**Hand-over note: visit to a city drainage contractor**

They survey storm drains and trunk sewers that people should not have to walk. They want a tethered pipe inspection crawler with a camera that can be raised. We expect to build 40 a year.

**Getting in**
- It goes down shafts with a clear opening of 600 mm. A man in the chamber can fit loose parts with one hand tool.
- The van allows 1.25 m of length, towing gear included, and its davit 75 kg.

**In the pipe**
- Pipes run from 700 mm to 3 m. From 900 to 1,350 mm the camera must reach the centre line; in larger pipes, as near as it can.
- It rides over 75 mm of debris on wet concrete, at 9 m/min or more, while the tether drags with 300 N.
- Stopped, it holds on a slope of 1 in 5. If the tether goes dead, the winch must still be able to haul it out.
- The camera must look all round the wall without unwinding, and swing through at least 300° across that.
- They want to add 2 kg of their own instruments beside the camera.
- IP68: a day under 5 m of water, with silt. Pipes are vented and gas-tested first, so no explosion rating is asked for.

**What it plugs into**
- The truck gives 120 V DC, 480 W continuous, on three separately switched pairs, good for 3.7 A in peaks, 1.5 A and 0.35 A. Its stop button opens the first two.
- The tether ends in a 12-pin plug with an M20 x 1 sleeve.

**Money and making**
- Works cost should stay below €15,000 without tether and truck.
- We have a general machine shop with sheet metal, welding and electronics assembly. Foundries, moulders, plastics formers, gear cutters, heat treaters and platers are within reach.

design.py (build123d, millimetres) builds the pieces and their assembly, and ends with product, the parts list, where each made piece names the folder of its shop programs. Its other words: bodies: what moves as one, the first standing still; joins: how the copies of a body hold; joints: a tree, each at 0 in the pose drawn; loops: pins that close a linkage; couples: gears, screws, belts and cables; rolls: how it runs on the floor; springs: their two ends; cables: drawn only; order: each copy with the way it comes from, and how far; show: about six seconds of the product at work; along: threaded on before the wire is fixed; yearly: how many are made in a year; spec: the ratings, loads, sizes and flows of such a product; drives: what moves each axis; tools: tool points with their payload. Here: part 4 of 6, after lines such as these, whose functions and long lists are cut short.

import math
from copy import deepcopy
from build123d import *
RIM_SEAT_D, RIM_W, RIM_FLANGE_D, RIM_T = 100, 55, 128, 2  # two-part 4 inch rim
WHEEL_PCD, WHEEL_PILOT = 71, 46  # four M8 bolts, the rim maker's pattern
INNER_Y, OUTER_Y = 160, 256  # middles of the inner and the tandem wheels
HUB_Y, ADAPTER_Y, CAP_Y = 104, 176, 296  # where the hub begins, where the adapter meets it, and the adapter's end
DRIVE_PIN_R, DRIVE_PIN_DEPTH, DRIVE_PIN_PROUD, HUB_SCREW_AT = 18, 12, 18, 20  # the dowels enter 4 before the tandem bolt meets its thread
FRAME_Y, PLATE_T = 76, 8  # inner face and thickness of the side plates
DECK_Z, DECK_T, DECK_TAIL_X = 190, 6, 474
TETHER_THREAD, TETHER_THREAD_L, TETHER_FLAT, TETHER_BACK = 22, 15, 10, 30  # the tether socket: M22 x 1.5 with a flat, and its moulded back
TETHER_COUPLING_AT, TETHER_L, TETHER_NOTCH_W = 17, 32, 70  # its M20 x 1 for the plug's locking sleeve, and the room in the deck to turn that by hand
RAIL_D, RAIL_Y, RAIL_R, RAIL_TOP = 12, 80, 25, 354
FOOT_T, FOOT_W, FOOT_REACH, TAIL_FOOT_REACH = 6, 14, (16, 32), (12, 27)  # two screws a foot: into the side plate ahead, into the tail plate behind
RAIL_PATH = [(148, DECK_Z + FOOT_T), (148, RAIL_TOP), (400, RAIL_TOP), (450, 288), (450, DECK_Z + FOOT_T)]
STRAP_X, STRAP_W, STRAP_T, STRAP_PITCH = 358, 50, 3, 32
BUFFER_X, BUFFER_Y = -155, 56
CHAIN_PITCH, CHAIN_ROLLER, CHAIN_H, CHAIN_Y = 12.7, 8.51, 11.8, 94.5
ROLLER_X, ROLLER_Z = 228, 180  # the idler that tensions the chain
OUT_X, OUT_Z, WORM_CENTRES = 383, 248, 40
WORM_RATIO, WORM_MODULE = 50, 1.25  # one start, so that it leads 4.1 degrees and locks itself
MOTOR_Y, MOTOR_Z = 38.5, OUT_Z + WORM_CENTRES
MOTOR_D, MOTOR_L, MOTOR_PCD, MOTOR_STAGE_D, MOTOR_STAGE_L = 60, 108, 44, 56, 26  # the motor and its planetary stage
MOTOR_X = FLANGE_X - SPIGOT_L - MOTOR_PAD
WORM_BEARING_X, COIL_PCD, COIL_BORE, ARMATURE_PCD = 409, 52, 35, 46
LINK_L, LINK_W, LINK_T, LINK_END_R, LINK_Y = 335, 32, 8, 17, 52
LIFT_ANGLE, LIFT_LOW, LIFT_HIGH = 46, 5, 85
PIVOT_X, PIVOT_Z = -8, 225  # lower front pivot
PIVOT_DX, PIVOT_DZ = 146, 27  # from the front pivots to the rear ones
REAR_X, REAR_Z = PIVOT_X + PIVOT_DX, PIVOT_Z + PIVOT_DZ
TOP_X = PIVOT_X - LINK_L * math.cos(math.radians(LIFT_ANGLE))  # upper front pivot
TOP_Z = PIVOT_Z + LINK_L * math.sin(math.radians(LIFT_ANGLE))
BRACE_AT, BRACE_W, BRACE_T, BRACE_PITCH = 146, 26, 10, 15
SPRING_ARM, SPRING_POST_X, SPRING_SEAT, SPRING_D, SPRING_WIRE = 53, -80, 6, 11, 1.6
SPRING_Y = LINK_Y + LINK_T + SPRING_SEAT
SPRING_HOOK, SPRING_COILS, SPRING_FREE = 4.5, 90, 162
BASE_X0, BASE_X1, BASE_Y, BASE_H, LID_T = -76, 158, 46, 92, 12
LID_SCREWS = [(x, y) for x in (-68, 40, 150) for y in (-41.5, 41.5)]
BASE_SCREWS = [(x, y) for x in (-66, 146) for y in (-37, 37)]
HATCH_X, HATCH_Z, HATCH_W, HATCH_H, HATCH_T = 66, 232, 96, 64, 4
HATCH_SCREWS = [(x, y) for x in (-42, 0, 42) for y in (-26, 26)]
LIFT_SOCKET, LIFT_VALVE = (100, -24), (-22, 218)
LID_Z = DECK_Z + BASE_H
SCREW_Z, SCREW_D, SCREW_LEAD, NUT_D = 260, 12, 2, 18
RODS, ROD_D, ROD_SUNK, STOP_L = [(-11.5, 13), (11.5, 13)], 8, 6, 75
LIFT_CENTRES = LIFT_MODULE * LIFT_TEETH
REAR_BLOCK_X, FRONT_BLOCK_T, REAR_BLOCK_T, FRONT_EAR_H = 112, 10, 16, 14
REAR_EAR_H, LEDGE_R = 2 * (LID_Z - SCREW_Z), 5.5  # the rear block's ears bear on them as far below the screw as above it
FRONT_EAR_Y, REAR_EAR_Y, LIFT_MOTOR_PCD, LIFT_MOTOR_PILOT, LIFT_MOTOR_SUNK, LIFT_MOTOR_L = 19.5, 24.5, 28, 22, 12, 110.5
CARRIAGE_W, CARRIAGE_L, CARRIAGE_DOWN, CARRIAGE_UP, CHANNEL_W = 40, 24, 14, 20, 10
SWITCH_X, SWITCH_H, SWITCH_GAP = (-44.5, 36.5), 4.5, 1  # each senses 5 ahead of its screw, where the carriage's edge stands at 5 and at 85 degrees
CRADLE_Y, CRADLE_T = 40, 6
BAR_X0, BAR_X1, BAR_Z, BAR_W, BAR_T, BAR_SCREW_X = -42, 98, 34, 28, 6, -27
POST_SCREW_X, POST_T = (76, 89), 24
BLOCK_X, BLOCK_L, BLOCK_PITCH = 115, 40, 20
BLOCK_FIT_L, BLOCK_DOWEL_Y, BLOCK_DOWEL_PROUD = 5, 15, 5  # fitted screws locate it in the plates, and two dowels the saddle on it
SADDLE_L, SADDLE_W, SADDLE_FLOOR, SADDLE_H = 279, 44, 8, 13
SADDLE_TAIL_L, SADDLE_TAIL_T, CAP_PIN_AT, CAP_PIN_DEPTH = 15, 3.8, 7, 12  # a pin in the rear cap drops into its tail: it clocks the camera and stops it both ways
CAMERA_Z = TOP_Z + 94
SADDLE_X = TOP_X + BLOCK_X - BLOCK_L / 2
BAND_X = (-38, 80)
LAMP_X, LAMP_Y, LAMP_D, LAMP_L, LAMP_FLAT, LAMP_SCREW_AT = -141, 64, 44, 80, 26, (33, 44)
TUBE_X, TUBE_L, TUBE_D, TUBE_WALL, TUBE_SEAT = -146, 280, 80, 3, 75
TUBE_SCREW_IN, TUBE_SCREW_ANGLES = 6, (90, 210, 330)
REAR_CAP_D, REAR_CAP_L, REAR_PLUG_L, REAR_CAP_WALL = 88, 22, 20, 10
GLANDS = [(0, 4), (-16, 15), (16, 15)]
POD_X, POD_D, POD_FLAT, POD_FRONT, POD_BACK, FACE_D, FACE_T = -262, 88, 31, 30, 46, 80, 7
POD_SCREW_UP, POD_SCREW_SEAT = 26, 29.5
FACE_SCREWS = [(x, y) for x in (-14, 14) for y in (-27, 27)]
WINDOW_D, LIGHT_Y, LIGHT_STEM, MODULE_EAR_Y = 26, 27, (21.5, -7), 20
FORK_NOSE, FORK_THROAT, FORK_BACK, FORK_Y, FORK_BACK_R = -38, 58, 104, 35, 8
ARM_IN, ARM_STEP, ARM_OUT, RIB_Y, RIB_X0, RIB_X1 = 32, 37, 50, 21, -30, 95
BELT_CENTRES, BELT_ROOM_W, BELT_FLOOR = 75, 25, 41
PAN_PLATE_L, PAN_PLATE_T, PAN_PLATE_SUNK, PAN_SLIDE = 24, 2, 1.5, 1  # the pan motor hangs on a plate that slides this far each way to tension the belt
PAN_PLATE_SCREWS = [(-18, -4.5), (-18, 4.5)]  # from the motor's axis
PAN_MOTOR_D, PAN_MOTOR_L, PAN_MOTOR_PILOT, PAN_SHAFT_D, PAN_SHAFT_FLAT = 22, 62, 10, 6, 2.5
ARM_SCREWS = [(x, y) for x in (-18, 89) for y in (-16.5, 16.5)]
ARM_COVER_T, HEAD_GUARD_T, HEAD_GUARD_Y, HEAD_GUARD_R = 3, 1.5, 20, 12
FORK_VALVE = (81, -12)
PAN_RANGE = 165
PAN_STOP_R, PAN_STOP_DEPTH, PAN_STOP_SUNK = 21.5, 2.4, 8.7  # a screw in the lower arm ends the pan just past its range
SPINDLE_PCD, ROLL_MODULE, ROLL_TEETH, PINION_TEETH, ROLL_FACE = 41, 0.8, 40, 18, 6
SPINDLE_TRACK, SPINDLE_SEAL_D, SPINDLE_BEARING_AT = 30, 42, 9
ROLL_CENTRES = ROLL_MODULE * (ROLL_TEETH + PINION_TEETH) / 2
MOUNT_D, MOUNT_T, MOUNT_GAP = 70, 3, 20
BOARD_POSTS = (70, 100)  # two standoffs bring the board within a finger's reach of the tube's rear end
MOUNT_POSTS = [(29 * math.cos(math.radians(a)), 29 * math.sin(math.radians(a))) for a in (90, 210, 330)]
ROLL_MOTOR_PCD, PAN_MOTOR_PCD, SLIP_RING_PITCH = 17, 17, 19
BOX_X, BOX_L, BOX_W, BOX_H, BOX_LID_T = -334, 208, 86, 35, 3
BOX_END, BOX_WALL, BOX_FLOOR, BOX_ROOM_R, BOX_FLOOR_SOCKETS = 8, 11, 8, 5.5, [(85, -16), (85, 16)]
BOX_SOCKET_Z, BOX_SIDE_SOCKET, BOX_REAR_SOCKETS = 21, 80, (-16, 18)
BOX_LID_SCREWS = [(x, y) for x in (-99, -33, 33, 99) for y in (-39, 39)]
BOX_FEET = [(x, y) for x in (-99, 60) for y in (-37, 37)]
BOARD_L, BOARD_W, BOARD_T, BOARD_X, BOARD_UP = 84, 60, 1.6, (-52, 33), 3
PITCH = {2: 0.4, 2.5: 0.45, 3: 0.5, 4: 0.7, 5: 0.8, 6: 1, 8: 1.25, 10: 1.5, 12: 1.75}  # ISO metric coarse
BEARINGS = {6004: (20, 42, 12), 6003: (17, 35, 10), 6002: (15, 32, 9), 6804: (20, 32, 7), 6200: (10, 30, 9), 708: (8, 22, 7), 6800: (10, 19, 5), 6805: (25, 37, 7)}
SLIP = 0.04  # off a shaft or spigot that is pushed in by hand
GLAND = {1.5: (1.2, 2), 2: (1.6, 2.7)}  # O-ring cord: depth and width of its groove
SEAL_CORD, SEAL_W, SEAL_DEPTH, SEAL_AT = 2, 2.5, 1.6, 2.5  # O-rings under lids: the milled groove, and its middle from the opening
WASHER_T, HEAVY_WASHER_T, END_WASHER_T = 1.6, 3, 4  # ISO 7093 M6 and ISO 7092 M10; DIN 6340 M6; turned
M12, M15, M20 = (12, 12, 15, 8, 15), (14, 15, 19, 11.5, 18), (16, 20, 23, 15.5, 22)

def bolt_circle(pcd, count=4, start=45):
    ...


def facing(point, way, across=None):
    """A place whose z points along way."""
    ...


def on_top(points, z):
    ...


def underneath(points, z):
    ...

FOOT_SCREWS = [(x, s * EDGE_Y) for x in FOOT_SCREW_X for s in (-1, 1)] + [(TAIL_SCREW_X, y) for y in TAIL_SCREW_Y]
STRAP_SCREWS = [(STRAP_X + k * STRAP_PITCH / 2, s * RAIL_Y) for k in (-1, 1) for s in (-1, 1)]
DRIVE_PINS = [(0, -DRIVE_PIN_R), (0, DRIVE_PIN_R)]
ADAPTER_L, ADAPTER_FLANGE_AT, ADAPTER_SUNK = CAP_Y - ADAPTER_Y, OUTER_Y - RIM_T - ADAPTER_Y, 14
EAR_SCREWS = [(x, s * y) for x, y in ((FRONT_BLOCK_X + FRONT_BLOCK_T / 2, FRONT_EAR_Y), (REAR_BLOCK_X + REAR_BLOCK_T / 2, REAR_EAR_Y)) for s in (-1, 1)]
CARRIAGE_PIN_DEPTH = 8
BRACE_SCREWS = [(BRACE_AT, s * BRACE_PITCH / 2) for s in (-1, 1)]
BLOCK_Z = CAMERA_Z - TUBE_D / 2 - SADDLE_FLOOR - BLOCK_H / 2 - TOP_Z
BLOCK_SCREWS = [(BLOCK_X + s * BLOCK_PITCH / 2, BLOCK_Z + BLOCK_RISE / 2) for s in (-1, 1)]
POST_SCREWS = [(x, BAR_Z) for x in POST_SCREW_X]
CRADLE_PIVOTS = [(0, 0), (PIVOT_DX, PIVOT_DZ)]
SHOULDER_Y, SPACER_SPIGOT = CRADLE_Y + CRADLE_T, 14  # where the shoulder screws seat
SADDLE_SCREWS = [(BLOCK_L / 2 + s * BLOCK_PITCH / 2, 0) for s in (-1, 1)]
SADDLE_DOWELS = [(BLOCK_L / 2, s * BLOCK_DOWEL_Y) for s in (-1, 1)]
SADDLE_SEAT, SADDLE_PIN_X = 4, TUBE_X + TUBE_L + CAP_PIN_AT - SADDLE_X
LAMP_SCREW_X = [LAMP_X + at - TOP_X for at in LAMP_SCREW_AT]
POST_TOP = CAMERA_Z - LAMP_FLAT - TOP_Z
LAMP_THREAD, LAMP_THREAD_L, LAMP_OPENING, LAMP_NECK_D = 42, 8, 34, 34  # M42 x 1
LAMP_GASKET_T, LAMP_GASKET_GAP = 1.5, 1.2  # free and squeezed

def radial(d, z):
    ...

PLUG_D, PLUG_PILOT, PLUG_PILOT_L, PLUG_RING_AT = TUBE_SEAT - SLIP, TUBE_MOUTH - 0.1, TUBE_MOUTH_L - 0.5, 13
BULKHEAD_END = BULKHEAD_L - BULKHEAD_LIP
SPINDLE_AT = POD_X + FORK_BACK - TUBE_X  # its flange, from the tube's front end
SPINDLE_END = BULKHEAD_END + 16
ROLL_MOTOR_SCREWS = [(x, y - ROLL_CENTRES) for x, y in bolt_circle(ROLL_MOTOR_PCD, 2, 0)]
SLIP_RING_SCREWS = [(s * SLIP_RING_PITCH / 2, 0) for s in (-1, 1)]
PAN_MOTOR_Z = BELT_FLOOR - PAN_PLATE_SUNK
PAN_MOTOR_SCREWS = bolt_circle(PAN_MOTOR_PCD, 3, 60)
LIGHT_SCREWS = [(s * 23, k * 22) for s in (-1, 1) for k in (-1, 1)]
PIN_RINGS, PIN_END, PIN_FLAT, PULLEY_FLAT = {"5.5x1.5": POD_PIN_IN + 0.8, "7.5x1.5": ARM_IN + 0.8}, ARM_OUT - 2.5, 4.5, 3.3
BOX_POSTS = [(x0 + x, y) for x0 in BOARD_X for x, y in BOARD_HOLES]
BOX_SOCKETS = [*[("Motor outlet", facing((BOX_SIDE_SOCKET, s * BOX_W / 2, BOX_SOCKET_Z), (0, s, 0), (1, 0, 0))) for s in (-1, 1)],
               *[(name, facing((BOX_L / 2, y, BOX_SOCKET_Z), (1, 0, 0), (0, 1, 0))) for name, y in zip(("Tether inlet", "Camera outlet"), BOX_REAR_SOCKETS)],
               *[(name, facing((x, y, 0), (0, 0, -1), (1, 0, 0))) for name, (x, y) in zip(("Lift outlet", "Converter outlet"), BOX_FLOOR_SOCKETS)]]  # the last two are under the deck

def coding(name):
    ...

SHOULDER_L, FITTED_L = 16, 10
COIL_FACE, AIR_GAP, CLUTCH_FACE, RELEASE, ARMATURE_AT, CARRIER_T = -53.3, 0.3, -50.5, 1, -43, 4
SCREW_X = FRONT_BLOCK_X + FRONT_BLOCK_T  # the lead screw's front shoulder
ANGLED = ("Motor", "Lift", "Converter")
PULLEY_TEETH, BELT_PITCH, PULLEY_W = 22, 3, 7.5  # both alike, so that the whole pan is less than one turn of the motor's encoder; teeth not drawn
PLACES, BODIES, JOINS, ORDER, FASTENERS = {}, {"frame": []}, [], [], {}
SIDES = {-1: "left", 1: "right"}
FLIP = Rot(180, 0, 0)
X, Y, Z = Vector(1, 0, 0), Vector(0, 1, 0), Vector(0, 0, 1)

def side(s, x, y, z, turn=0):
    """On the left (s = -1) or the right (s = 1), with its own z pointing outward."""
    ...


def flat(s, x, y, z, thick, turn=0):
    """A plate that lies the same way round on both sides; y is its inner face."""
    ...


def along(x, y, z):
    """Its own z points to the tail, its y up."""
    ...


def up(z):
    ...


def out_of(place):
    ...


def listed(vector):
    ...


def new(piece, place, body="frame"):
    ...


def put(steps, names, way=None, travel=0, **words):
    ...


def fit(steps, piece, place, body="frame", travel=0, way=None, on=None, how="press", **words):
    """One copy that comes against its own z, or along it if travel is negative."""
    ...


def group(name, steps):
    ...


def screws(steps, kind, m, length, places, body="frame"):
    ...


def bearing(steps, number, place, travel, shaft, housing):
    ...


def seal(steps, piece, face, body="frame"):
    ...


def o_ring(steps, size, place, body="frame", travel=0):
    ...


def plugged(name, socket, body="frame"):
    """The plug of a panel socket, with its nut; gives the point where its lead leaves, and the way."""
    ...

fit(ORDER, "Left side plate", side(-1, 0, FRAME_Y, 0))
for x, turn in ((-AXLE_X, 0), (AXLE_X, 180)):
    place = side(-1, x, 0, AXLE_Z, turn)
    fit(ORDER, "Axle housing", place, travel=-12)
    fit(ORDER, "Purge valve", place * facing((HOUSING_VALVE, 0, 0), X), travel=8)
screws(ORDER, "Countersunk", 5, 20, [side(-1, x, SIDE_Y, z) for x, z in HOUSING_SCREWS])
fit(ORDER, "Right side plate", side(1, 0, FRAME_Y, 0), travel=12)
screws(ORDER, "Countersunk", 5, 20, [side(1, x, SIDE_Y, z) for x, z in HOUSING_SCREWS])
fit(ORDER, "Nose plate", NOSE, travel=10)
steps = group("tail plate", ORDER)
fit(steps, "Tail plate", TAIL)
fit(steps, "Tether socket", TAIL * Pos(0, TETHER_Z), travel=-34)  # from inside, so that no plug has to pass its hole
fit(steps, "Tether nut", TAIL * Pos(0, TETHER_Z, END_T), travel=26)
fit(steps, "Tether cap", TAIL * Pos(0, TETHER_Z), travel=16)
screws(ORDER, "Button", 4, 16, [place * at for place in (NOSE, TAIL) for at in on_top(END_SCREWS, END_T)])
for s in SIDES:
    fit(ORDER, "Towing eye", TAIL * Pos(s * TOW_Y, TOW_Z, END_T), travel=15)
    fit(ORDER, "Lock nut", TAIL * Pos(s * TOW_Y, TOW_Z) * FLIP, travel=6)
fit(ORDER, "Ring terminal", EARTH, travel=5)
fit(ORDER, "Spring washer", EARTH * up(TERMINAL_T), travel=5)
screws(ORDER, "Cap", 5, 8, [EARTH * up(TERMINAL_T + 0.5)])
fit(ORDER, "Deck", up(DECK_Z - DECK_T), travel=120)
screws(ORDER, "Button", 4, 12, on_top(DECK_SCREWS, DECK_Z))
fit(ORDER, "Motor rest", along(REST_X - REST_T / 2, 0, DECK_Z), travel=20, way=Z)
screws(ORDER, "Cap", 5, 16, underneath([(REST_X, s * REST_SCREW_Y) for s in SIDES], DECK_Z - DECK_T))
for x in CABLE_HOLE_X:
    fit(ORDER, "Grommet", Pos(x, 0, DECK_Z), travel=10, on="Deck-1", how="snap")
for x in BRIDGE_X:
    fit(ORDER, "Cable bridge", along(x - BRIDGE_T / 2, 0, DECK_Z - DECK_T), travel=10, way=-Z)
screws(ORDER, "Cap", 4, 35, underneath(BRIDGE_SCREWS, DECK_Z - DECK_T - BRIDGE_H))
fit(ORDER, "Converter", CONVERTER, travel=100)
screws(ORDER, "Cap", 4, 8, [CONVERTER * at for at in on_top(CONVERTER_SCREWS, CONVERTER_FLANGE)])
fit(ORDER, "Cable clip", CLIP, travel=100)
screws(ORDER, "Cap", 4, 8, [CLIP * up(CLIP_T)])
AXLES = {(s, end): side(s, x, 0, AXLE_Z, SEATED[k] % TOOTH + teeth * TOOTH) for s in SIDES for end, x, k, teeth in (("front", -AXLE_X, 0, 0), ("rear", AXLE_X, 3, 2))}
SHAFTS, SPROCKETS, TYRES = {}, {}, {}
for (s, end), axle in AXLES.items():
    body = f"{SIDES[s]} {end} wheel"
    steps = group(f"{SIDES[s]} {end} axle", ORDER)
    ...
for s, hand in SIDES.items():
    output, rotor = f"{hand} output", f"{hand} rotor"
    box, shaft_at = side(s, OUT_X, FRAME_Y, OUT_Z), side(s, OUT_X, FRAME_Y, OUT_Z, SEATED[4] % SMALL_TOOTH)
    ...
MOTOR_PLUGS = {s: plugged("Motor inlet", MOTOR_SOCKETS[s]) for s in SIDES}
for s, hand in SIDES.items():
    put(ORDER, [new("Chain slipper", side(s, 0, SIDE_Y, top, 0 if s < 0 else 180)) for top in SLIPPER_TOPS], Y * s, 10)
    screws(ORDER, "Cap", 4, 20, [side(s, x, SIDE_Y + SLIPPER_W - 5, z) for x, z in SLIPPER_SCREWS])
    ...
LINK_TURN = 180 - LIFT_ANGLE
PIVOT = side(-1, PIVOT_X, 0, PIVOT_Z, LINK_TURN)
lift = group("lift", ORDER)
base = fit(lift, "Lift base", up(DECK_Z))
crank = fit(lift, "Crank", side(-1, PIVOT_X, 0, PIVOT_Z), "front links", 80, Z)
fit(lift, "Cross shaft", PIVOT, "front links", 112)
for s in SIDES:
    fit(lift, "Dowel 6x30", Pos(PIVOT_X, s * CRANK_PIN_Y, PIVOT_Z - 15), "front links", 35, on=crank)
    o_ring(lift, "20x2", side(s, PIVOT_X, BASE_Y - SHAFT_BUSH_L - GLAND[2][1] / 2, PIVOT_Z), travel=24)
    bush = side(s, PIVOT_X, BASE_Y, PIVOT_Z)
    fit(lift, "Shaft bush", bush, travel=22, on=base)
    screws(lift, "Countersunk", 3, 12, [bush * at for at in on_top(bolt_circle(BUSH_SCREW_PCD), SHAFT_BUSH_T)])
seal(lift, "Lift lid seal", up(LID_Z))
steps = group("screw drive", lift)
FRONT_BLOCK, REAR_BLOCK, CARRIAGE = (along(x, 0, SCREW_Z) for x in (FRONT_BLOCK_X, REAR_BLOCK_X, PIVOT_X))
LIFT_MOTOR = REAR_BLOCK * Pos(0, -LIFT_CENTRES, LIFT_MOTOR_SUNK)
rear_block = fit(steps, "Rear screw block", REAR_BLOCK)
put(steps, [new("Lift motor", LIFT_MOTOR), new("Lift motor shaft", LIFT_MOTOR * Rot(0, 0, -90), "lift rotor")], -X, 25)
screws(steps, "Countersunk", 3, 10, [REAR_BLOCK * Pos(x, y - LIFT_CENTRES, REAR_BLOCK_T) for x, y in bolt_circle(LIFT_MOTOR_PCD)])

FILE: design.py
fit(steps, "Screw shim", REAR_BLOCK * up(BEARINGS[708][2]), travel=-10)  # picked by measure, so that the blocks, closed on their bearings, just slide in between wall and ledges
rear_ring, outer = bearing(steps, 708, REAR_BLOCK, -10, "lead screw", "frame")
JOINS.append([outer, rear_block, "press"])
lead_screw = fit(steps, "Lead screw", along(SCREW_X, 0, SCREW_Z), "lead screw", -30, on=rear_ring)
for place, body in ((REAR_BLOCK, "lead screw"), (REAR_BLOCK * Pos(0, -LIFT_CENTRES) * Rot(0, 0, -90), "lift rotor")):
    fit(steps, "Lift gear", place * up(REAR_BLOCK_T + 1), body, 20)
    screws(steps, "Set", 4, 6, [place * facing((9, 0, REAR_BLOCK_T + 13), X)], body)
for y, z in RODS:  # the stops end the stroke 4 degrees over its top, as the rubber rests do just under its foot
    rod = fit(steps, "Guide rod", along(SCREW_X - ROD_SUNK, y, SCREW_Z + z), travel=-8)
    fit(steps, "Stop tube", along(REAR_BLOCK_X - STOP_L, y, SCREW_Z + z), travel=-175, on=rod, how="glue")
slider = group("carriage", steps)
carriage = fit(slider, "Carriage", CARRIAGE, "carriage")
fit(slider, "Lead nut", CARRIAGE * up(-CARRIAGE_L / 2), "carriage", -26, on=carriage)
screws(slider, "Set", 4, 5, [CARRIAGE * facing((0, -CARRIAGE_DOWN, 0), -Y)], "carriage")
for s in SIDES:
    fit(slider, "Dowel 6x20", side(s, PIVOT_X, CARRIAGE_W / 2 - CARRIAGE_PIN_DEPTH, SCREW_Z), "carriage", 10, on=carriage)
put(steps, "@carriage", -X, 70)
JOINS.append([bearing(steps, 708, FRONT_BLOCK * up(FRONT_BLOCK_T - 7), -10, "lead screw", "frame")[0], lead_screw, "press"])
fit(steps, "Front screw block", FRONT_BLOCK, travel=-10)
lid = group("lift lid", steps)
fit(lid, "Lift lid", up(LID_Z))
for x in SWITCH_X:
    switch = facing((x, 0, LID_Z), -Z, X)
    fit(lid, "Limit switch", switch, travel=5)
    screws(lid, "Cap", 3, 6, [switch * up(SWITCH_H - 3)])
put(steps, "@lift lid", Z, 10)
for points, ear_h in ((EAR_SCREWS[:2], FRONT_EAR_H), (EAR_SCREWS[2:], REAR_EAR_H)):
    screws(steps, "Cap", 4, ear_h + 6, underneath(points, LID_Z - ear_h))
LIFT_PLUG_AT = Pos(*LIFT_SOCKET, LID_Z + LID_T)
fit(steps, "Lift inlet", LIFT_PLUG_AT, travel=10)
put(lift, "@screw drive", Z, 90)
screws(lift, "Cap", 4, 20, on_top(LID_SCREWS, LID_Z + LID_T))
HATCH = side(-1, HATCH_X, BASE_Y, HATCH_Z)
seal(lift, "Hatch seal", HATCH)
fit(lift, "Lift hatch", HATCH, travel=5)
screws(lift, "Countersunk", 3, 10, [HATCH * at for at in on_top(HATCH_SCREWS, HATCH_T)])
fit(lift, "Purge valve", facing((BASE_X0, *LIFT_VALVE), -X), travel=8)
put(ORDER, "@lift", Z, 30)
screws(ORDER, "Cap", 6, 16, underneath(BASE_SCREWS, DECK_Z - DECK_T))
LIFT_PLUG = plugged("Lift inlet", LIFT_PLUG_AT)
for s in SIDES:
    fit(ORDER, "Rubber rest", Pos(BUFFER_X, s * BUFFER_Y, DECK_Z), travel=8)
    fit(ORDER, "Spring post", Pos(SPRING_POST_X, s * SPRING_Y, DECK_Z), travel=8)

# ---------------------------------------------------------------- links and cradle
TOP_REAR = (TOP_X + PIVOT_DX, TOP_Z + PIVOT_DZ)
SPRING_ENDS = {s: (Vector(SPRING_POST_X, s * SPRING_Y, DECK_Z + SPRING_SEAT), Vector(REAR_X, s * SPRING_Y, REAR_Z - SPRING_ARM)) for s in SIDES}


def bushed(steps, link, s, x, z, body):
    fit(steps, "Pivot bush", side(s, x, LINK_Y, z) * FLIP, body, 10, on=link)


def pivot_screw(s, x, z, body):
    fit(ORDER, "Pivot washer", side(s, x, SHOULDER_Y + SHOULDER_L - WASHER_T, z), body, 5)
    fit(ORDER, "Shoulder screw", side(s, x, SHOULDER_Y, z), body, 32)


for s, hand in SIDES.items():
    steps = group(f"{hand} front link", ORDER)
    bushed(steps, fit(steps, "Front link", flat(s, PIVOT_X, LINK_Y, PIVOT_Z, LINK_T, LINK_TURN), "front links"), s, TOP_X, TOP_Z, "front links")
    put(ORDER, f"@{hand} front link", Y * s, 12)
    fit(ORDER, "Heavy washer", side(s, PIVOT_X, LINK_Y + LINK_T, PIVOT_Z), "front links", 5)
    screws(ORDER, "Button", 6, 16, [side(s, PIVOT_X, LINK_Y + LINK_T + HEAVY_WASHER_T, PIVOT_Z)], "front links")
fit(ORDER, "Link brace", PIVOT * facing((BRACE_AT - BRACE_T / 2, 0, 0), X, Z), "front links", 40, Plane(PIVOT).y_dir)
screws(ORDER, "Button", 4, 16, [PIVOT * facing((x, y, s * (LINK_Y + LINK_T)), Z * s) for s in SIDES for x, y in BRACE_SCREWS], "front links")

steps = group("cradle", ORDER)
SADDLE = Pos(SADDLE_X, 0, CAMERA_Z - TUBE_D / 2 - SADDLE_FLOOR)
block = fit(steps, "Cradle block", Pos(TOP_X + BLOCK_X, 0, TOP_Z + BLOCK_Z), "cradle")
for at in on_top(SADDLE_DOWELS, BLOCK_DOWEL_PROUD - 16):
    fit(steps, "Dowel 6x16", SADDLE * at, "cradle", 13, on=block)
for s, hand in SIDES.items():
    cheek = group(f"{hand} cheek", steps)
    plate = fit(cheek, "Cradle plate", flat(s, TOP_X, CRADLE_Y, TOP_Z, CRADLE_T), "cradle")
    if s < 0:
        spacers = [fit(cheek, "Cradle spacer", side(-1, TOP_X + x, 0, TOP_Z + z), "cradle", -10) for x, z in CRADLE_PIVOTS]
    JOINS += [[spacer, plate, "press"] for spacer in spacers]
    fit(cheek, "Lamp bar", flat(s, TOP_X, CRADLE_Y + CRADLE_T, TOP_Z, BAR_T), "cradle", 5, Y * s)
    bar_end = side(s, TOP_X + BAR_SCREW_X, SHOULDER_Y + BAR_T, TOP_Z + BAR_Z)
    fit(cheek, "Heavy washer", bar_end, "cradle", 5)
    screws(cheek, "Button", 6, 16, [bar_end * up(HEAVY_WASHER_T)], "cradle")
    lamp, at = group(f"{hand} lamp", cheek), along(LAMP_X, s * LAMP_Y, CAMERA_Z)
    fit(lamp, "Lamp body", at, "cradle")
    fit(lamp, "LED light", at, "cradle", -58)  # set in heat-conducting paste
    fit(lamp, "Lamp gasket", at * up(-(LAMP_GASKET_GAP + LAMP_GASKET_T) / 2), "cradle", -5)
    fit(lamp, "Lamp glass", at * up(-LAMP_GASKET_GAP - 3), "cradle", -5)
    fit(lamp, "Lamp bezel", at, "cradle", -15)
    fit(lamp, "Lamp inlet", at * up(LAMP_L), "cradle", 9)
    fit(lamp, "Lamp post", flat(s, TOP_X, LAMP_Y - POST_T / 2, TOP_Z, POST_T), "cradle", 10, -Z)
    screws(lamp, "Cap", 4, 20, underneath([(TOP_X + x, s * LAMP_Y) for x in LAMP_SCREW_X], TOP_Z + POST_TOP - 11), "cradle")
    put(cheek, f"@{hand} lamp", Y * s, 15)
    screws(cheek, "Cap", 5, 25, [side(s, TOP_X + x, CRADLE_Y, TOP_Z + z) * FLIP for x, z in POST_SCREWS], "cradle")
    put(steps, f"@{hand} cheek", Y * s, 15)
    put(steps, [new("Fitted screw", side(s, TOP_X + x, SHOULDER_Y - FITTED_L, TOP_Z + z), "cradle") for x, z in BLOCK_SCREWS], Y * s, 21)
fit(steps, "Saddle", SADDLE, "cradle", 80)
screws(steps, "Button", 6, 16, [SADDLE * at for at in on_top(SADDLE_SCREWS, SADDLE_SEAT)], "cradle")
put(ORDER, "@cradle", Z, 60)
for s, hand in SIDES.items():
    fit(ORDER, "Pivot spacer", side(s, TOP_X, SHOULDER_Y, TOP_Z), "cradle", 30, -X)
    pivot_screw(s, TOP_X, TOP_Z, "cradle")
    body, rear = f"{hand} rear link", (((REAR_X, REAR_Z), "frame"), (TOP_REAR, "cradle"))
    for (x, z), carrier in rear:
        fit(ORDER, "Pivot spacer", side(s, x, SHOULDER_Y, z), carrier, 10)
    steps = group(body, ORDER)
    link = fit(steps, "Rear link", flat(s, REAR_X, LINK_Y, REAR_Z, LINK_T, LINK_TURN), body)
    for (x, z), _ in rear:
        bushed(steps, link, s, x, z, body)
    fit(steps, "Spring post", side(s, REAR_X, LINK_Y + LINK_T, REAR_Z - SPRING_ARM), body, 8)
    put(ORDER, "@" + body, Y * s, 50)
    for (x, z), carrier in rear:
        pivot_screw(s, x, z, carrier)
    start, end = SPRING_ENDS[s]
    fit(ORDER, "Lift spring", facing(start, end - start) * up(SPRING_HOOK), travel=20, way=Y * s)

# ---------------------------------------------------------------- camera
CAMERA, FORK, POD = along(TUBE_X, 0, CAMERA_Z), Pos(POD_X, 0, CAMERA_Z), facing((POD_X, 0, CAMERA_Z), -X, -Y)
camera = group("camera", ORDER)
fork = fit(camera, "Fork", FORK, "head")
fit(camera, "Purge valve", FORK * facing((FORK_VALVE[0], -FORK_Y, FORK_VALVE[1]), -Y), "head", 8)
o_ring(camera, "16x1.5", CAMERA * up(SPINDLE_AT - GLAND[1.5][1] / 2), "head", 5)
spindle = fit(camera, "Spindle", CAMERA, "head", 8)
screws(camera, "Countersunk", 4, 12, [CAMERA * at for at in on_top(bolt_circle(SPINDLE_PCD), SPINDLE_AT + 6)], "head")
steps = group("bulkhead", camera)
bulkhead = fit(steps, "Bulkhead", CAMERA, "cradle")
for z, travel in ((SPINDLE_BEARING_AT, -22), (BULKHEAD_END - 7, 10)):
    JOINS.append([bearing(steps, 6805, CAMERA * up(z), travel, "head", "cradle")[0], spindle, "press"])
fit(steps, "Shaft seal 30x42", CAMERA * up(-3), "cradle", -10, on=bulkhead)
o_ring(steps, "72x2", CAMERA * up(PLUG_RING_AT + GLAND[2][1] / 2), "cradle")
put(camera, "@bulkhead", X, 60)
fit(camera, "Shaft circlip 25", CAMERA * up(BULKHEAD_END), "head", 18, on=spindle, how="snap")
GEAR = facing((TUBE_X + SPINDLE_END, 0, CAMERA_Z), -X, Y)
fit(camera, "Roll gear", GEAR, "head", -15)
screws(camera, "Set", 4, 5, [GEAR * facing((13 - SLIP / 2, 0, 9.5), X)], "head")
for at in on_top(MOUNT_POSTS, BULKHEAD_END):
    fit(camera, "Standoff 20", CAMERA * at, "cradle", 8)
steps = group("motor mount", camera)
MOUNT = CAMERA * up(BULKHEAD_END + MOUNT_GAP)
ROLL_MOTOR = MOUNT * facing((0, -ROLL_CENTRES, MOUNT_T), -Z, X)
fit(steps, "Motor mount", MOUNT, "cradle")
put(steps, [new("Roll motor", ROLL_MOTOR, "cradle"), new("Roll motor shaft", ROLL_MOTOR, "roll rotor")], X, 22)
screws(steps, "Cap", 2, 6, [MOUNT * at for at in underneath(ROLL_MOTOR_SCREWS, 0)], "cradle")
PINION = Pos(0, 0, -ROLL_CENTRES) * GEAR
fit(steps, "Roll pinion", PINION, "roll rotor", 15)
screws(steps, "Set", 3, 4, [PINION * facing((5.5, 0, 9), X)], "roll rotor")
put(camera, "@motor mount", X, 22)
put(camera, [new("Slip ring", MOUNT * up(MOUNT_T), "cradle"), new("Slip ring rotor", MOUNT * up(MOUNT_T), "head")], X, 18)  # its leads are drawn out of the empty motor bore
screws(camera, "Cap", 2.5, 5, [MOUNT * at for at in on_top(SLIP_RING_SCREWS, MOUNT_T + 2)], "cradle")
PAN_MOTOR = FORK * Pos(BELT_CENTRES, 0, PAN_MOTOR_Z)
steps = group("pan motor", camera)
fit(steps, "Pan motor plate", PAN_MOTOR, "head")
put(steps, [new("Pan motor", PAN_MOTOR, "head"), new("Pan motor shaft", PAN_MOTOR, "pan rotor")], -Z, 12)
screws(steps, "Countersunk", 2, 5, [PAN_MOTOR * at for at in on_top(PAN_MOTOR_SCREWS, PAN_PLATE_T)], "head")
put(camera, "@pan motor", Z, 75)
HEAD_CONNECTOR = PAN_MOTOR * up(-PAN_MOTOR_L) * FLIP  # plugged outside the open lower arm, then stuck on the motor's end
steps = group("pod", camera)
FACE = POD * up(POD_FRONT)
plate = fit(steps, "Face plate", FACE, "pod")
fit(steps, "Window", FACE * up(FACE_T - 3), "pod", 5, on=plate, how="glue")
for turn in (0, 180):
    light = FACE * Rot(0, 0, turn) * up(FACE_T)
    o_ring(steps, "4x1.5", light * Pos(*LIGHT_STEM, -GLAND[1.5][0] / 2), "pod", 5)
    fit(steps, "Pod light", light, "pod", 9)
screws(steps, "Cap", 2, 6, [FACE * at for at in on_top(LIGHT_SCREWS, FACE_T + 3)], "pod")
fit(steps, "Zoom block", FACE, "pod", -6)
screws(steps, "Cap", 2, 5, [FACE * at for at in underneath([(s * MODULE_EAR_Y, 0) for s in SIDES], -2.4)], "pod")
shell = group("pod shell", steps)
fit(shell, "Pod", POD, "pod")
seal(shell, "Face seal", FACE, "pod")
put(steps, "@pod shell", X, 60)
screws(steps, "Cap", 3, 10, [FACE * at for at in on_top(FACE_SCREWS, FACE_T - 3)], "pod")
put(camera, "@pod", -X, 95)
for s, level, piece in ((1, "upper", "Pan pin"), (-1, "lower", "Lower pan pin")):  # the pod's wires pass the lower one singly, with their contacts crimped on
    at = FORK * facing((0, 0, 0), Z * s, -Y)
    steps = group(f"{level} pin", camera)
    pin = fit(steps, piece, at, "pod")
    inner, outer = bearing(steps, 6800, at * up(BELT_FLOOR - 5), -25, "pod", "head")
    JOINS += [[inner, pin, "press"], [outer, fork, "press"]]
    for size, z in PIN_RINGS.items():
        o_ring(steps, size, at * up(z + GLAND[1.5][1] / 2), "pod")
    put(camera, f"@{level} pin", Z * s, 35)
screws(camera, "Cap", 3, 25, [POD * facing((POD_SCREW_SEAT, s * POD_SCREW_UP, 0), X) for s in SIDES], "pod")
screws(camera, "Cap", 4, 12, [FORK * facing((-PAN_STOP_R, 0, PAN_STOP_SUNK - ARM_OUT), -Z)], "head")
fit(camera, "Head connector", HEAD_CONNECTOR, "head", 45, on="Pan motor-1", how="glue")
steps = group("pan belt", camera)  # the pulleys are pushed on their flats with the belt round them, and the cover keeps them there
fit(steps, "Pan pulley", FORK * facing((0, 0, BELT_FLOOR + 1), Z, -Y), "pod")
fit(steps, "Pan belt", FORK * up(BELT_FLOOR + 1 + PULLEY_W / 2), "head", in_place="wound")
fit(steps, "Pan motor pulley", FORK * Pos(BELT_CENTRES, 0, BELT_FLOOR + 1), "pan rotor", 30, -X)
put(camera, "@pan belt", Z, 10)
screws(camera, "Cap", 3, 8, [PAN_MOTOR * at for at in on_top(PAN_PLATE_SCREWS, PAN_PLATE_T)], "head")  # locked with the plate drawn back by 80 N
for arm in (FORK * up(ARM_OUT), FORK * FLIP * up(ARM_OUT)):
    seal(camera, "Arm seal", arm, "head")
    fit(camera, "Arm cover", arm, "head", 5)
    fit(camera, "Head guard", arm * up(ARM_COVER_T), "head", 25)
    screws(camera, "Button", 3, 10, [arm * at for at in on_top(ARM_SCREWS, ARM_COVER_T + HEAD_GUARD_T)], "head")
CAMERA_BOARD = MOUNT * up(MOUNT_T)
for length in BOARD_POSTS:
    for at in on_top(MOUNT_POSTS, 0):
        fit(camera, f"Standoff {length}", CAMERA_BOARD * at, "cradle", 10)
    CAMERA_BOARD *= up(length)
fit(camera, "Camera board", CAMERA_BOARD, "cradle", 10)
screws(camera, "Cap", 3, 6, [CAMERA_BOARD * at for at in on_top(MOUNT_POSTS, BOARD_T)], "cradle")
fit(camera, "Camera tube", CAMERA, "cradle", 240)
screws(camera, "Button", 3, 8, [CAMERA * at for at in radial(TUBE_D, TUBE_SCREW_IN)], "cradle")
steps = group("rear cap", camera)
REAR_CAP_AT = CAMERA * up(TUBE_L)
CAP_PORTS = [REAR_CAP_AT * at for at in on_top(GLANDS, REAR_CAP_L)]
cap = fit(steps, "Rear cap", REAR_CAP_AT, "cradle")
fit(steps, "Dowel 6x16", REAR_CAP_AT * facing((0, CAP_PIN_DEPTH - REAR_CAP_D / 2, CAP_PIN_AT), -Y), "cradle", 14, on=cap)
o_ring(steps, "72x2", REAR_CAP_AT * up(-PLUG_RING_AT - GLAND[2][1] / 2), "cradle")
for piece, port in zip(("Camera inlet", "Cable gland", "Cable gland"), CAP_PORTS):
    fit(steps, piece, port, "cradle", 10)
put(camera, "@rear cap", X, 25)
screws(camera, "Button", 3, 8, [CAMERA * at for at in radial(TUBE_D, TUBE_L - TUBE_SCREW_IN)], "cradle")
put(ORDER, "@camera", Z, 110)
for x in BAND_X:
    JOINS.append([fit(ORDER, "Band clamp", along(x, 0, CAMERA_Z), "cradle", in_place="opened", on="Camera tube-1", how="clamp"), "Saddle-1", "clamp"])
CAMERA_PLUG = plugged("Camera inlet", CAP_PORTS[0], "cradle")
LAMP_PLUGS = {s: plugged("Lamp inlet", along(LAMP_X + LAMP_L, s * LAMP_Y, CAMERA_Z), "cradle") for s in SIDES}

# ---------------------------------------------------------------- front box
BOX = Pos(BOX_X, 0, DECK_Z)
steps = group("front box", ORDER)
fit(steps, "Front box", BOX)

for name, at in BOX_SOCKETS:
    fit(steps, name, BOX * at, travel=10)
fit(steps, "Purge valve", BOX * facing((-BOX_L / 2, 0, BOX_SOCKET_Z), -X), travel=8)
put(steps, [new("Board spacer", BOX * at) for at in on_top(BOX_POSTS, BOX_FLOOR)], Z, 30)
for piece, x in zip(("Drive board", "Control board"), BOARD_X):
    fit(steps, piece, BOX * Pos(x, 0, BOX_FLOOR + BOARD_UP), travel=30)
screws(steps, "Cap", 3, 8, [BOX * at for at in on_top(BOX_POSTS, BOX_FLOOR + BOARD_UP + BOARD_T)])
seal(steps, "Box seal", BOX * up(BOX_H))
fit(steps, "Box lid", BOX * up(BOX_H), travel=5)
screws(steps, "Countersunk", 3, 8, [BOX * at for at in on_top(BOX_LID_SCREWS, BOX_H + BOX_LID_T)])
put(ORDER, "@front box", Z, 30)
screws(ORDER, "Cap", 4, 12, [BOX * at for at in underneath(BOX_FEET, -DECK_T)])
*SIDE_PLUGS, TETHER_PLUG, CAMERA_LEAD_PLUG, LIFT_LEAD_PLUG, CONVERTER_PLUG = [plugged(name, BOX * at) for name, at in BOX_SOCKETS]

# ---------------------------------------------------------------- guard rails
for s, hand in SIDES.items():
    steps = group(f"{hand} rail", ORDER)
    rail = fit(steps, "Guard rail", Pos(0, s * RAIL_Y))
    fit(steps, "Rail foot", Location((RAIL_PATH[0][0], s * RAIL_Y, DECK_Z), (0, 0, 180)), travel=-5, on=rail, how="weld")
    foot = Pos(RAIL_PATH[-1][0], s * RAIL_Y, DECK_Z)
    fit(steps, "Rear rail foot", foot if s < 0 else foot * up(FOOT_T) * FLIP, travel=5, way=-Z, on=rail, how="weld")
    put(ORDER, f"@{hand} rail", Z, 140)
screws(ORDER, "Button", 4, 20, on_top(FOOT_SCREWS, DECK_Z + FOOT_T))
fit(ORDER, "Rail strap", Pos(STRAP_X, 0, RAIL_TOP + RAIL_D / 2), travel=5)
screws(ORDER, "Button", 4, 12, on_top(STRAP_SCREWS, RAIL_TOP + RAIL_D / 2 + STRAP_T))


# ---------------------------------------------------------------- hubs and wheels
def mount_wheel(steps, centre, body):
    place = centre * Rot(0, 0, 135)
    parts = [new(piece, place, body) for piece in ("Tyre", "Inner tube", "Tyre valve", "Rim")]
    put(steps, parts, out_of(centre), 90)
    put(steps, [new("Wheel bolt", centre * at, body) for at in on_top(bolt_circle(WHEEL_PCD, start=0), RIM_T)], out_of(centre), 18)
    return parts[0]


for (s, end), axle in AXLES.items():
    body = f"{SIDES[s]} {end} wheel"
    steps = group(f"{SIDES[s]} {end} hub", ORDER)
    hub = fit(steps, "Hub", axle * up(HUB_Y), body)
    for at in on_top(DRIVE_PINS, ADAPTER_Y - DRIVE_PIN_DEPTH):
        fit(steps, "Dowel 6x30", axle * at, body, 14, on=hub)
    put(ORDER, f"@{SIDES[s]} {end} hub", Y * s, 95)
    fit(ORDER, "Shaft circlip 20", axle * up(ADAPTER_Y), body, 25, on=SHAFTS[s, end], how="snap")  # it keeps the hub on when the tandem wheel is off
    screws(ORDER, "Set", 6, 6, [axle * facing((18.5, 0, HUB_Y + HUB_SCREW_AT), X)], body)
    TYRES[body] = [mount_wheel(ORDER, axle * up(INNER_Y), body)]
    steps = group(f"{SIDES[s]} {end} tandem", ORDER)
    adapter = fit(steps, "Tandem adapter", axle * up(ADAPTER_Y), body)
    screws(steps, "Cap", 10, 100, [axle * up(CAP_Y - ADAPTER_SUNK)], body)
    fit(steps, "Bore circlip 19", axle * up(CAP_Y - 3.3), body, 5, on=adapter, how="snap")
    TYRES[body].append(mount_wheel(steps, axle * up(OUTER_Y), body))
    put(ORDER, f"@{SIDES[s]} {end} tandem", Y * s, 45)


# ================================================================ pieces
ALUMINIUM, STAINLESS, STAINLESS_SHEET = "aluminium 6061-T6", "stainless steel 303", "stainless steel 316"
BLACK, ANODISED, TEAL, BRIGHT = "black paint", "black anodised", "#3f6468 anodised", "stainless steel"


def thread(male, d, pitch, start, end):
    return {"male": male, "d": d, "pitch": pitch, "from": list(start), "to": list(end)}


def stud(d, pitch, start, end):
    return thread(True, d, pitch, (0, 0, start), (0, 0, end))


def taps(m, points, start, end):
    return [thread(False, m, PITCH[m], (x, y, start), (x, y, end)) for x, y in points]


def bought(name, material, finish, grams, *threads, **words):
    return {"bought": name, "material": material, "finish": finish, "grams": grams, **({"threads": list(threads)} if threads else {}), **words}


MADE = {
    (ALUMINIUM, BLACK): ["Left side plate", "Right side plate", "Deck", "Nose plate", "Tail plate", "Motor rest", "Rail strap"],
    (ALUMINIUM, ANODISED): ["Axle housing", "Left gearbox", "Right gearbox", "Gearbox cover", "Motor flange", "Motor housing", "Motor cap", "Lift base", "Lift lid", "Lift hatch",
                            "Front link", "Rear link", "Link brace", "Lamp post", "Lamp body", "Rear cap", "Fork", "Pod", "Face plate", "Front box", "Saddle"],
    (ALUMINIUM, TEAL): ["Cradle plate", "Cradle block", "Cradle spacer", "Lamp bar"],
    (ALUMINIUM, "aluminium"): ["Tandem adapter", "Guard sleeve", "Front screw block", "Rear screw block", "Bulkhead", "Motor mount"],
    ("aluminium 7075-T6", "aluminium"): ["Crank", "Carriage"],
    (STAINLESS, BRIGHT): ["Hub", "Roller stub", "End washer", "Cross shaft", "Spindle", "Pan pin", "Lower pan pin"],
    (STAINLESS, "blackened steel"): ["Lamp bezel"],
    ("stainless steel 420", BRIGHT): ["Axle", "Output shaft", "Seal sleeve"],
    (STAINLESS_SHEET, BRIGHT): ["Camera tube", "Head guard", "Arm cover", "Box lid", "Nut bar"],
    ("stainless steel 304", "blackened steel"): ["Lift spring"],
    ("steel C45", "zinc steel"): ["Sprocket", "Drive sprocket", "Idler sprocket"],
    ("steel C45", "blackened steel"): ["Lift gear"],
    ("brass C360", "brass"): ["Roll gear", "Roll pinion"],
    ("mild steel S235", BLACK): ["Guard rail", "Rail foot", "Rear rail foot"],
    ("ABS", "black plastic"): ["Left chain guard", "Right chain guard"],
    ("acetal (POM)", "black plastic"): ["Chain slipper", "Shaft bush", "Cable bridge"],
    ("rubber FKM", "black rubber"): ["Lamp gasket"],
    ("FR4", "green plastic"): ["Drive board", "Control board", "Camera board"],
    ("stainless steel 304", BRIGHT): ["Pan motor plate"],
}
PIECES = {name: {"folder": name.lower().replace(" ", "_"), "material": material, "finish": finish} for (material, finish), names in MADE.items() for name in names}
PIECES["Lamp body"]["threads"] = [stud(LAMP_THREAD, 1, 0, LAMP_THREAD_L - 2)]
PIECES["Lamp bezel"]["threads"] = [thread(False, LAMP_THREAD, 1, (0, 0, 0.6), (0, 0, LAMP_THREAD_L))]
PIECES.update(FASTENERS)
PIECES.update({f"Bearing {number} {which} ring": {"bought": f"BEARING {number}"} for number in BEARINGS for which in ("inner", "outer")})
PIECES.update({f"Bearing 708 {which} ring": bought("angular contact ball bearing 708 A, 8 x 22 x 7, 30 degrees, static axial rating 4 kN", "bearing steel 100Cr6", "steel", grams)
               for which, grams in (("inner", 4), ("outer", 8))})
PIECES.update({name: {"bought": "ORING " + name.split()[1]} for name in PLACES if name.startswith("O-ring")})
PIECES.update({f"Dowel 6x{length}": bought(f"dowel pin ISO 8734 6 m6 x {length}, C1, hardened", "stainless steel 420", BRIGHT, 0.22 * length) for length in (14, 16, 20, 30)})
SEALS = {"Lift lid seal": 175, "Hatch seal": 65, "Arm seal": 75, "Face seal": 54, "Box seal": 162}  # their bores
PIECES.update({name: bought(f"O-ring {bore} x {SEAL_CORD}, NBR 70, laid in an oblong groove", "rubber NBR", "black rubber", round(0.012 * bore, 1)) for name, bore in SEALS.items()})

WHEEL = "pneumatic wheel 4.10/3.50-4 with stud tread, on a pressed steel rim for four bolts, 135 kg"
DRIVE_MOTOR = "rare-earth magnet DC gear motor 120 V 93 W, 3500 rpm, with planetary stage 4:1, 875 rpm and 0.96 N m at its shaft, 60 x 108, with thermal cut-out"
REDUCER = "worm reducer set 50:1, module 1.25, centres 40, self-locking, hardened and ground hollow worm and bronze wheel"
CLUTCH = "electromagnetic tooth clutch 70 mm, 120 V DC 20 W with suppressor, 40 N m, bore 20, sprung armature with 1 mm of release, open without power"
LIFT_GEAR_MOTOR = "planetary gear motor 36 mm, 24 V 1 A, 110 rpm, 1.5 N m, with encoder"
LEAD_SCREW = "lead screw Tr12 x 2 with machined ends and flanged bronze nut"
ROLL_GEAR_MOTOR = "planetary gear motor 22 mm, 24 V 3 W, 15 rpm, 0.5 N m, with slip clutch set to 0.9 N m and multi-turn absolute encoder on its output"
PAN_GEAR_MOTOR = ("planetary gear motor 22 mm, 24 V 3 W, 7 rpm, 0.5 N m, shaft 6 in two ball bearings for 120 N radial at 10 mm, "
                  "with slip clutch set to 0.85 N m and single-turn absolute encoder on its output")
SLIP_RING = "capsule slip ring 12.4 mm, 12 ways, 2 A"
SHAFT_SEAL = "rotary shaft seal {} x 7, type DC with two sprung lips back to back, packed with grease, 1 bar either way, nbr"
# What gives power has sockets, what takes it has pins, so that no live pin is ever bare.
for name in [name for name in PLACES if name.endswith(("inlet", "outlet"))]:
    (mount, coupling, *_), _, rating = coding(name)
    own, mate = ("pin", "socket") if name.endswith("inlet") else ("socket", "pin")
    plug = f"{'angled' if name.startswith(ANGLED) else 'straight'} plug with {mate} contacts, {rating}, IP68, moulded on its lead, with coupling nut"
    PIECES[name] = bought(f"panel connector with {own} contacts, {rating}, IP68, thread M{mount} x 1.5 that is aimed and locked by a sealing nut", "stainless steel", BRIGHT,
                          round(coupling**2 / 10), stud(mount, 1.5, 0, -8), stud(coupling, 1, 4, 13))
    PIECES[name + " plug"] = bought(plug, "TPU", "yellow plastic" if name.startswith(ANGLED) else "black plastic", round(coupling**2 / 15))
    PIECES[name + " nut"] = bought(plug, "stainless steel", BRIGHT, coupling / 2, thread(False, coupling, 1, (0, 0, 5), (0, 0, 13)))
TETHER_SOCKET = ("underwater bulkhead socket, 12 pins with earth, 300 V 10 A, keyed, coupling thread M20 x 1 for the plug's locking sleeve, "
                 "mounting thread M22 x 1.5 with flat and nut, its back moulded over its lead, IP68")
PIECES.update({
    "Tyre": bought(WHEEL, "rubber", "#2e2823 rubber", 850),
    "Inner tube": bought(WHEEL, "butyl rubber", "black rubber", 180, flexible=True),
    "Tyre valve": bought(WHEEL, "brass", "brass", 10),
    "Rim": bought(WHEEL, "mild steel S235", BLACK, 620),
    "Wheel bolt": bought("serrated hexagon flange bolt DIN 6921 M8 x 16, A2", "stainless steel", BRIGHT, 13, stud(8, 1.25, 0, -16)),
    "Chain": bought("roller chain 08B-1, simplex, 150 pitches, zinc-flake coated", "steel", "grey steel", 1330),
    "Drive motor": bought(DRIVE_MOTOR, "steel", "zinc steel", 1580, *taps(4, bolt_circle(MOTOR_PCD, start=0), 0, -9)),
    "Drive motor shaft": bought(DRIVE_MOTOR, "steel", "steel", 16),
    "Worm": bought(REDUCER, "case-hardening steel 16MnCr5", "steel", 140),
    "Worm wheel": bought(REDUCER, "phosphor bronze", "bronze", 220),
    "Clutch coil": bought(CLUTCH, "steel", "zinc steel", 220),
    "Clutch rotor": bought(CLUTCH, "steel", "steel", 190),
    "Clutch armature": bought(CLUTCH, "steel", "steel", 110, *taps(4, bolt_circle(ARMATURE_PCD, 3, 60), ARMATURE_AT, ARMATURE_AT - CARRIER_T)),
    "Lift motor": bought(LIFT_GEAR_MOTOR, "steel", "zinc steel", 450, *taps(3, bolt_circle(LIFT_MOTOR_PCD), 0, -7)),
    "Lift motor shaft": bought(LIFT_GEAR_MOTOR, "steel", "steel", 15),
    "Lead screw": bought(LEAD_SCREW, "steel C45", "steel", 140),
    "Lead nut": bought(LEAD_SCREW, "phosphor bronze", "bronze", 32),
    "Guide rod": bought("ground shaft 8 h6 x 178", "hardened shaft steel", "steel", 70),
    "Stop tube": bought("round spacer 8.2 x 12 x 75, aluminium", "aluminium", "aluminium", 12),
    "Limit switch": bought("flat inductive proximity sensor for all metals, 16 x 8, 24 V, range 2", "PBT", "black plastic", 3),
    "Roll motor": bought(ROLL_GEAR_MOTOR, "steel", "zinc steel", 100, *taps(2, bolt_circle(ROLL_MOTOR_PCD, 2, 0), 0, -4)),
    "Roll motor shaft": bought(ROLL_GEAR_MOTOR, "steel", "steel", 3),
    "Pan motor": bought(PAN_GEAR_MOTOR, "steel", "zinc steel", 105, *taps(2, PAN_MOTOR_SCREWS, 0, -4)),
    "Pan motor shaft": bought(PAN_GEAR_MOTOR, "steel", "steel", 4.5),
    "Pan pulley": bought("timing pulley round-tooth 3 mm, 22 teeth, D bore 8", "aluminium", "aluminium", 6),
    "Pan motor pulley": bought("timing pulley round-tooth 3 mm, 22 teeth, D bore 6", "aluminium", "aluminium", 6),
    "Pan belt": bought("timing belt round-tooth 3 mm, 6 wide, endless, 216 long, 72 teeth, 120 N working pull", "rubber", "black rubber", 3, flexible=True),
    "Slip ring": bought(SLIP_RING, "PC", "black plastic", 8),
    "Slip ring rotor": bought(SLIP_RING, "PC", "black plastic", 3),
    "Head connector": bought("wire-to-wire connector pair, 1.25 mm, 12 ways, keyed, 50 V 1 A", "PA6", "white plastic", 0.8),
    "Zoom block": bought("zoom camera block, 10 x optical, 12 V 2.5 W, 32 x 32 x 52", "PC", "black plastic", 90),
    "Pod light": bought("potted LED light, two lamps, 24 V 2 W", "aluminium", "chrome", 8),
    "Window": bought("sapphire window 26 x 3", "glass", "clear", 6),
    "LED light": bought("LED spot light 35 mm with reflector, 120 V DC 15 W, 1500 lm, with potted driver for 60 to 160 V that dims with its supply and turns down above 80 C", "aluminium", "chrome", 65),
    "Lamp glass": bought("borosilicate sight glass 40 x 3", "glass", "clear", 8),
    "Sonde": bought("locating sonde 512 Hz, with its own cell", "PVC", "#2a9a8c plastic", 60),
    "Cable tie": bought("cable tie 4.8 x 370, nylon, 220 N", "pa66", "black plastic", 2.5, flexible=True),
    "Band clamp": bought("worm-drive band clamp DIN 3017, 80 to 100 x 12, W4", "stainless steel", BRIGHT, 30, flexible=True),
    "Tether socket": bought(TETHER_SOCKET, "stainless steel", BRIGHT, 90, stud(TETHER_THREAD, 1.5, 0, TETHER_THREAD_L), stud(M20[1], 1, TETHER_COUPLING_AT, TETHER_L)),
    "Tether nut": bought(TETHER_SOCKET, "stainless steel", BRIGHT, 10, thread(False, TETHER_THREAD, 1.5, (0, 0, 0), (0, 0, 5))),
    "Tether cap": bought("screw-on sealing cap M20 x 1 for an underwater socket, IP68", "acetal (POM)", "black plastic", 13, thread(False, M20[1], 1, (0, 0, TETHER_COUPLING_AT + 1), (0, 0, TETHER_L))),
    "Cable clip": bought("P-clip for cable 8, 12 wide, hole 4.5, nylon", "PA6", "black plastic", 1),
    "Cable gland": bought("brass cable gland M8 x 1 with screen contact, for cable 3 to 5, IP68", "brass", "nickel", 6, stud(8, 1, 0, -7)),
    "Grommet": bought("open grommet for a hole of 52 in a plate of 6", "rubber", "black rubber", 9),
    "Blind grommet": bought("blind grommet for a hole of 28 in a sheet of 2.4", "rubber", "#55565a rubber", 2.5),
    "Converter": bought("potted isolating DC converter, 120 V to 24 V, 100 W, for an input of 66 to 160 V, surge-proof, fused, IP68, with its lead", "aluminium", "black anodised", 220),
    "Ring terminal": bought("crimp ring terminal M5, 1.5-2.5 mm2, closed barrel, sealed by glue-lined shrink tube", "copper, tinned", "tin", 0.8),
    "Spring washer": {"bought": "DIN137 M5", "finish": BRIGHT},
    "Lock nut": {"bought": "ISO4035 M8", "finish": BRIGHT},
    "Purge valve": bought("tank valve M6 with sealing cap", "brass", "nickel", 9, stud(6, 1, 0, -6)),
    "Towing eye": bought("eye bolt DIN 580 M8, A4", "stainless steel", BRIGHT, 60, stud(8, 1.25, 0, -13)),
    "Rubber rest": bought("rubber buffer 25 x 30 with stud M6", "rubber", "black rubber", 28, stud(6, 1, 0, -6)),
    "Spring post": bought("spring anchor post M5, grooved", "stainless steel", BRIGHT, 2.5, stud(5, 0.8, 0, -6)),
    "Shoulder screw": bought("shoulder screw 10 x 16, M8, ISO 7379, A2", "stainless steel", BRIGHT, 24, stud(8, 1.25, -2.8, -13)),
    "Fitted screw": bought("shoulder screw 6 x 10, M5, ISO 7379, A2", "stainless steel", BRIGHT, 6, stud(5, 0.8, -2, -9.5)),
    "Pivot bush": bought("flanged plain bush 10 x 12 x 9, flange 18, plastic", "acetal (POM)", "dark grey plastic", 0.7),
    "Idler bush": bought("flanged plain bush 18 x 20 x 12, flange 26, fibre-filled polymer for use under water, 80 MPa", "PBT-GF30", "dark grey plastic", 1.3),
    "Bearing shim": bought("bearing shim 28 x 31.8, from a set of 0.1 to 1, picked for 0.05 to 0.15 of end float", "spring steel", "steel", 0.6),
    "Screw shim": bought("shim ring DIN 988 16 x 22, from a set of 0.1 to 1, picked for 0.02 to 0.08 of end float", "spring steel", "steel", 0.7),
    "Pivot spacer": bought("round spacer 10.2 x 18 x 5, A2", "stainless steel", BRIGHT, 7),
    "Pivot washer": bought("small washer ISO 7092 M10, 18 x 1.6, A2", "stainless steel", BRIGHT, 2.1),
    "Tie rod": bought("double-end stud M5 x 165, A2", "stainless steel", BRIGHT, 25, stud(5, 0.8, 0, -15), stud(5, 0.8, -150, -165)),
    "Tie nut": {"bought": "ISO4032 M5", "finish": BRIGHT},
    "Large washer": bought("large washer ISO7093 M6, 18 x 1.6, A2", "stainless steel", BRIGHT, 2.8),
    "Heavy washer": bought("heavy washer DIN 6340 M6, 17 x 3, A2", "stainless steel", BRIGHT, 4.6),
    "Board spacer": bought("round spacer M3 x 3, bore 3.2, outside 6, nylon", "PA6", "white plastic", 0.1),
    "Standoff 20": bought("male-female hexagon standoff M3 x 20 + 6, stainless", "stainless steel", BRIGHT, 4, stud(3, 0.5, 0, -6), *taps(3, [(0, 0)], MOUNT_GAP, MOUNT_GAP - 9)),
    **{f"Standoff {length}": bought(f"male-female hexagon standoff M3 x {length} + 8, stainless", "stainless steel", BRIGHT, length / 5, stud(3, 0.5, 0, -8), *taps(3, [(0, 0)], length, length - 9))
       for length in BOARD_POSTS},
    "Key 6x6x50": bought("parallel key DIN6885 A 6 x 6 x 50, A4", "stainless steel", "steel", 14),
    "Key 6x6x18": bought("parallel key DIN6885 B 6 x 6 x 18, square ends, hardened stainless 1.4034", "stainless steel 420", "steel", 5),
    "Key 6x6x32": bought("parallel key DIN6885 A 6 x 6 x 32, steel C45", "steel C45", "steel", 8.7),
    "Shaft circlip 17": bought("shaft circlip DIN 471 17 x 1, groove 16.2 x 1.1", "spring steel", "blackened spring steel", 0.8),
    "Shaft circlip 18": bought("shaft circlip DIN 471 18 x 1.2, groove 17 x 1.3, stainless", "stainless spring steel 301", BRIGHT, 1.1),
    "Shaft circlip 20": bought("shaft circlip DIN 471 20 x 1.2, groove 19 x 1.3, stainless", "stainless spring steel 301", BRIGHT, 1.3),
    "Shaft circlip 25": bought("shaft circlip DIN 471 25 x 1.2, groove 23.9 x 1.3", "spring steel", "blackened spring steel", 1.9),
    "Bore circlip 19": bought("bore circlip DIN 472 19 x 1, groove 20 x 1.1, stainless", "stainless spring steel 301", BRIGHT, 0.8),
    "Bore circlip 42": bought("bore circlip DIN 472 42 x 1.75, groove 44.5 x 1.85", "spring steel", "blackened spring steel", 5.4),
    **{f"Shaft seal {shaft}x{bore}": bought(SHAFT_SEAL.format(f"{shaft} x {bore}"), "rubber NBR", "black rubber", grams) for shaft, bore, grams in ((25, 42, 13), (25, 37, 9), (30, 42, 11))},
})


# ================================================================ joints
def hinge(name, on, moves, at, axis, **words):
    return {"name": name, "type": "hinge", "on": on, "moves": moves, "at": listed(at), "axis": listed(axis), **words}


LIFT_RANGE = [LIFT_LOW - LIFT_ANGLE, LIFT_HIGH - LIFT_ANGLE]
STROKE = [whole((SCREW_Z - PIVOT_Z) * math.tan(math.radians(angle))) for whole, angle in zip((math.floor, math.ceil), LIFT_RANGE)]
JOINTS = [
    hinge("lift", "frame", "front links", (PIVOT_X, 0, PIVOT_Z), Y, range=LIFT_RANGE),
    hinge("cradle", "front links", "cradle", (TOP_X, 0, TOP_Z), Y),
    {"name": "carriage", "type": "slide", "on": "frame", "moves": "carriage", "at": [PIVOT_X, 0, SCREW_Z], "axis": listed(X), "range": STROKE},
    hinge("lead screw", "frame", "lead screw", (SCREW_X, 0, SCREW_Z), X),
    hinge("lift rotor", "frame", "lift rotor", LIFT_MOTOR.position, X),
    hinge("rotate", "cradle", "head", CAMERA.position, X),
    hinge("roll rotor", "cradle", "roll rotor", ROLL_MOTOR.position, X),
    hinge("pan", "head", "pod", POD.position, Z, range=[-PAN_RANGE, PAN_RANGE]),
    hinge("pan rotor", "head", "pan rotor", PAN_MOTOR.position, Z),
]
LOOPS = [{"between": ["front links", "carriage"], "type": "slot", "at": [PIVOT_X, 0, SCREW_Z], "axis": listed(Y), "along": listed(Z)}]
COUPLES = [
    {"follows": "lead screw", "drive": "carriage", "ratio": -360 / SCREW_LEAD, "between": ["Lead screw-1", "Lead nut-1"], "unit": True},
    {"follows": "lift rotor", "drive": "lead screw", "ratio": -1, "between": ["Lift gear-2", "Lift gear-1"]},
    {"follows": "roll rotor", "drive": "rotate", "ratio": -ROLL_TEETH / PINION_TEETH, "between": ["Roll pinion-1", "Roll gear-1"]},
    {"follows": "pan rotor", "drive": "pan", "between": ["Pan motor pulley-1", "Pan pulley-1"], "belt": "Pan belt-1"},
]
DRIVES = [
    {"joint": "lift", "by": ["Lift motor-1", "Lift motor shaft-1"], "rated": 50, "peak": 80, "speed": 5},
    {"joint": "rotate", "by": ["Roll motor-1", "Roll motor shaft-1"], "rated": 1, "peak": 2, "speed": 40},
    {"joint": "pan", "by": ["Pan motor-1", "Pan motor shaft-1"], "rated": 0.45, "peak": 0.8, "speed": 37},
]

for n, (s, hand) in enumerate(SIDES.items(), 1):
    JOINTS += [hinge(f"{hand} {end} wheel", "frame", f"{hand} {end} wheel", AXLES[s, end].position + Y * s * INNER_Y, -Y) for end in ("front", "rear")]
    JOINTS += [hinge(f"{hand} output", "frame", f"{hand} output", (OUT_X, s * FRAME_Y, OUT_Z), -Y),
               hinge(f"{hand} idler", "frame", f"{hand} idler", (ROLLER_X, s * CHAIN_Y, ROLLER_Z), -Y),
               hinge(f"{hand} rotor", "frame", f"{hand} rotor", (MOTOR_X, s * MOTOR_Y, MOTOR_Z), X),
               hinge(f"{hand} rear link", "frame", f"{hand} rear link", (REAR_X, s * LINK_Y, REAR_Z), Y)]
    LOOPS.append({"between": [f"{hand} rear link", "cradle"], "at": [TOP_REAR[0], s * LINK_Y, TOP_REAR[1]], "axis": listed(Y)})
    COUPLES += [{"follows": joint, "drive": f"{hand} rear wheel", "between": [SPROCKETS[s, end], SPROCKETS[s, "rear"]], "belt": f"Chain-{n}"}
                for joint, end in ((f"{hand} front wheel", "front"), (f"{hand} output", "output"))]
    COUPLES.append({"follows": f"{hand} idler", "drive": f"{hand} rear wheel", "between": [SPROCKETS[s, "idler"], SPROCKETS[s, "rear"]], "belt": f"Chain-{n}", "crossed": True})
    # The worm wheel stands in the output's body, as with the clutch engaged; without power it is free and the crawler can be towed
    COUPLES.append({"follows": f"{hand} rotor", "drive": f"{hand} output", "ratio": WORM_RATIO, "between": [f"Worm-{n}", f"Worm wheel-{n}"], "unit": True})
    DRIVES.append({"joint": f"{hand} rear wheel", "by": [f"Drive motor-{n}", f"Drive motor shaft-{n}"], "rated": 30, "peak": 50, "speed": 77})


# ================================================================ cables
def cable(d, finish, body, *points):
    """Points are (place) or (place, heading); a name among them changes the body that carries the rest."""
    through = []
    for point in points:
        if isinstance(point, str):
            body = point
        else:
            through.append([body, listed(point[0]), *[listed(Vector(way).normalized()) for way in point[1:]]])
    return {"d": d, "finish": finish, "through": through}


def back(point):
    return point[0], -Vector(point[1])
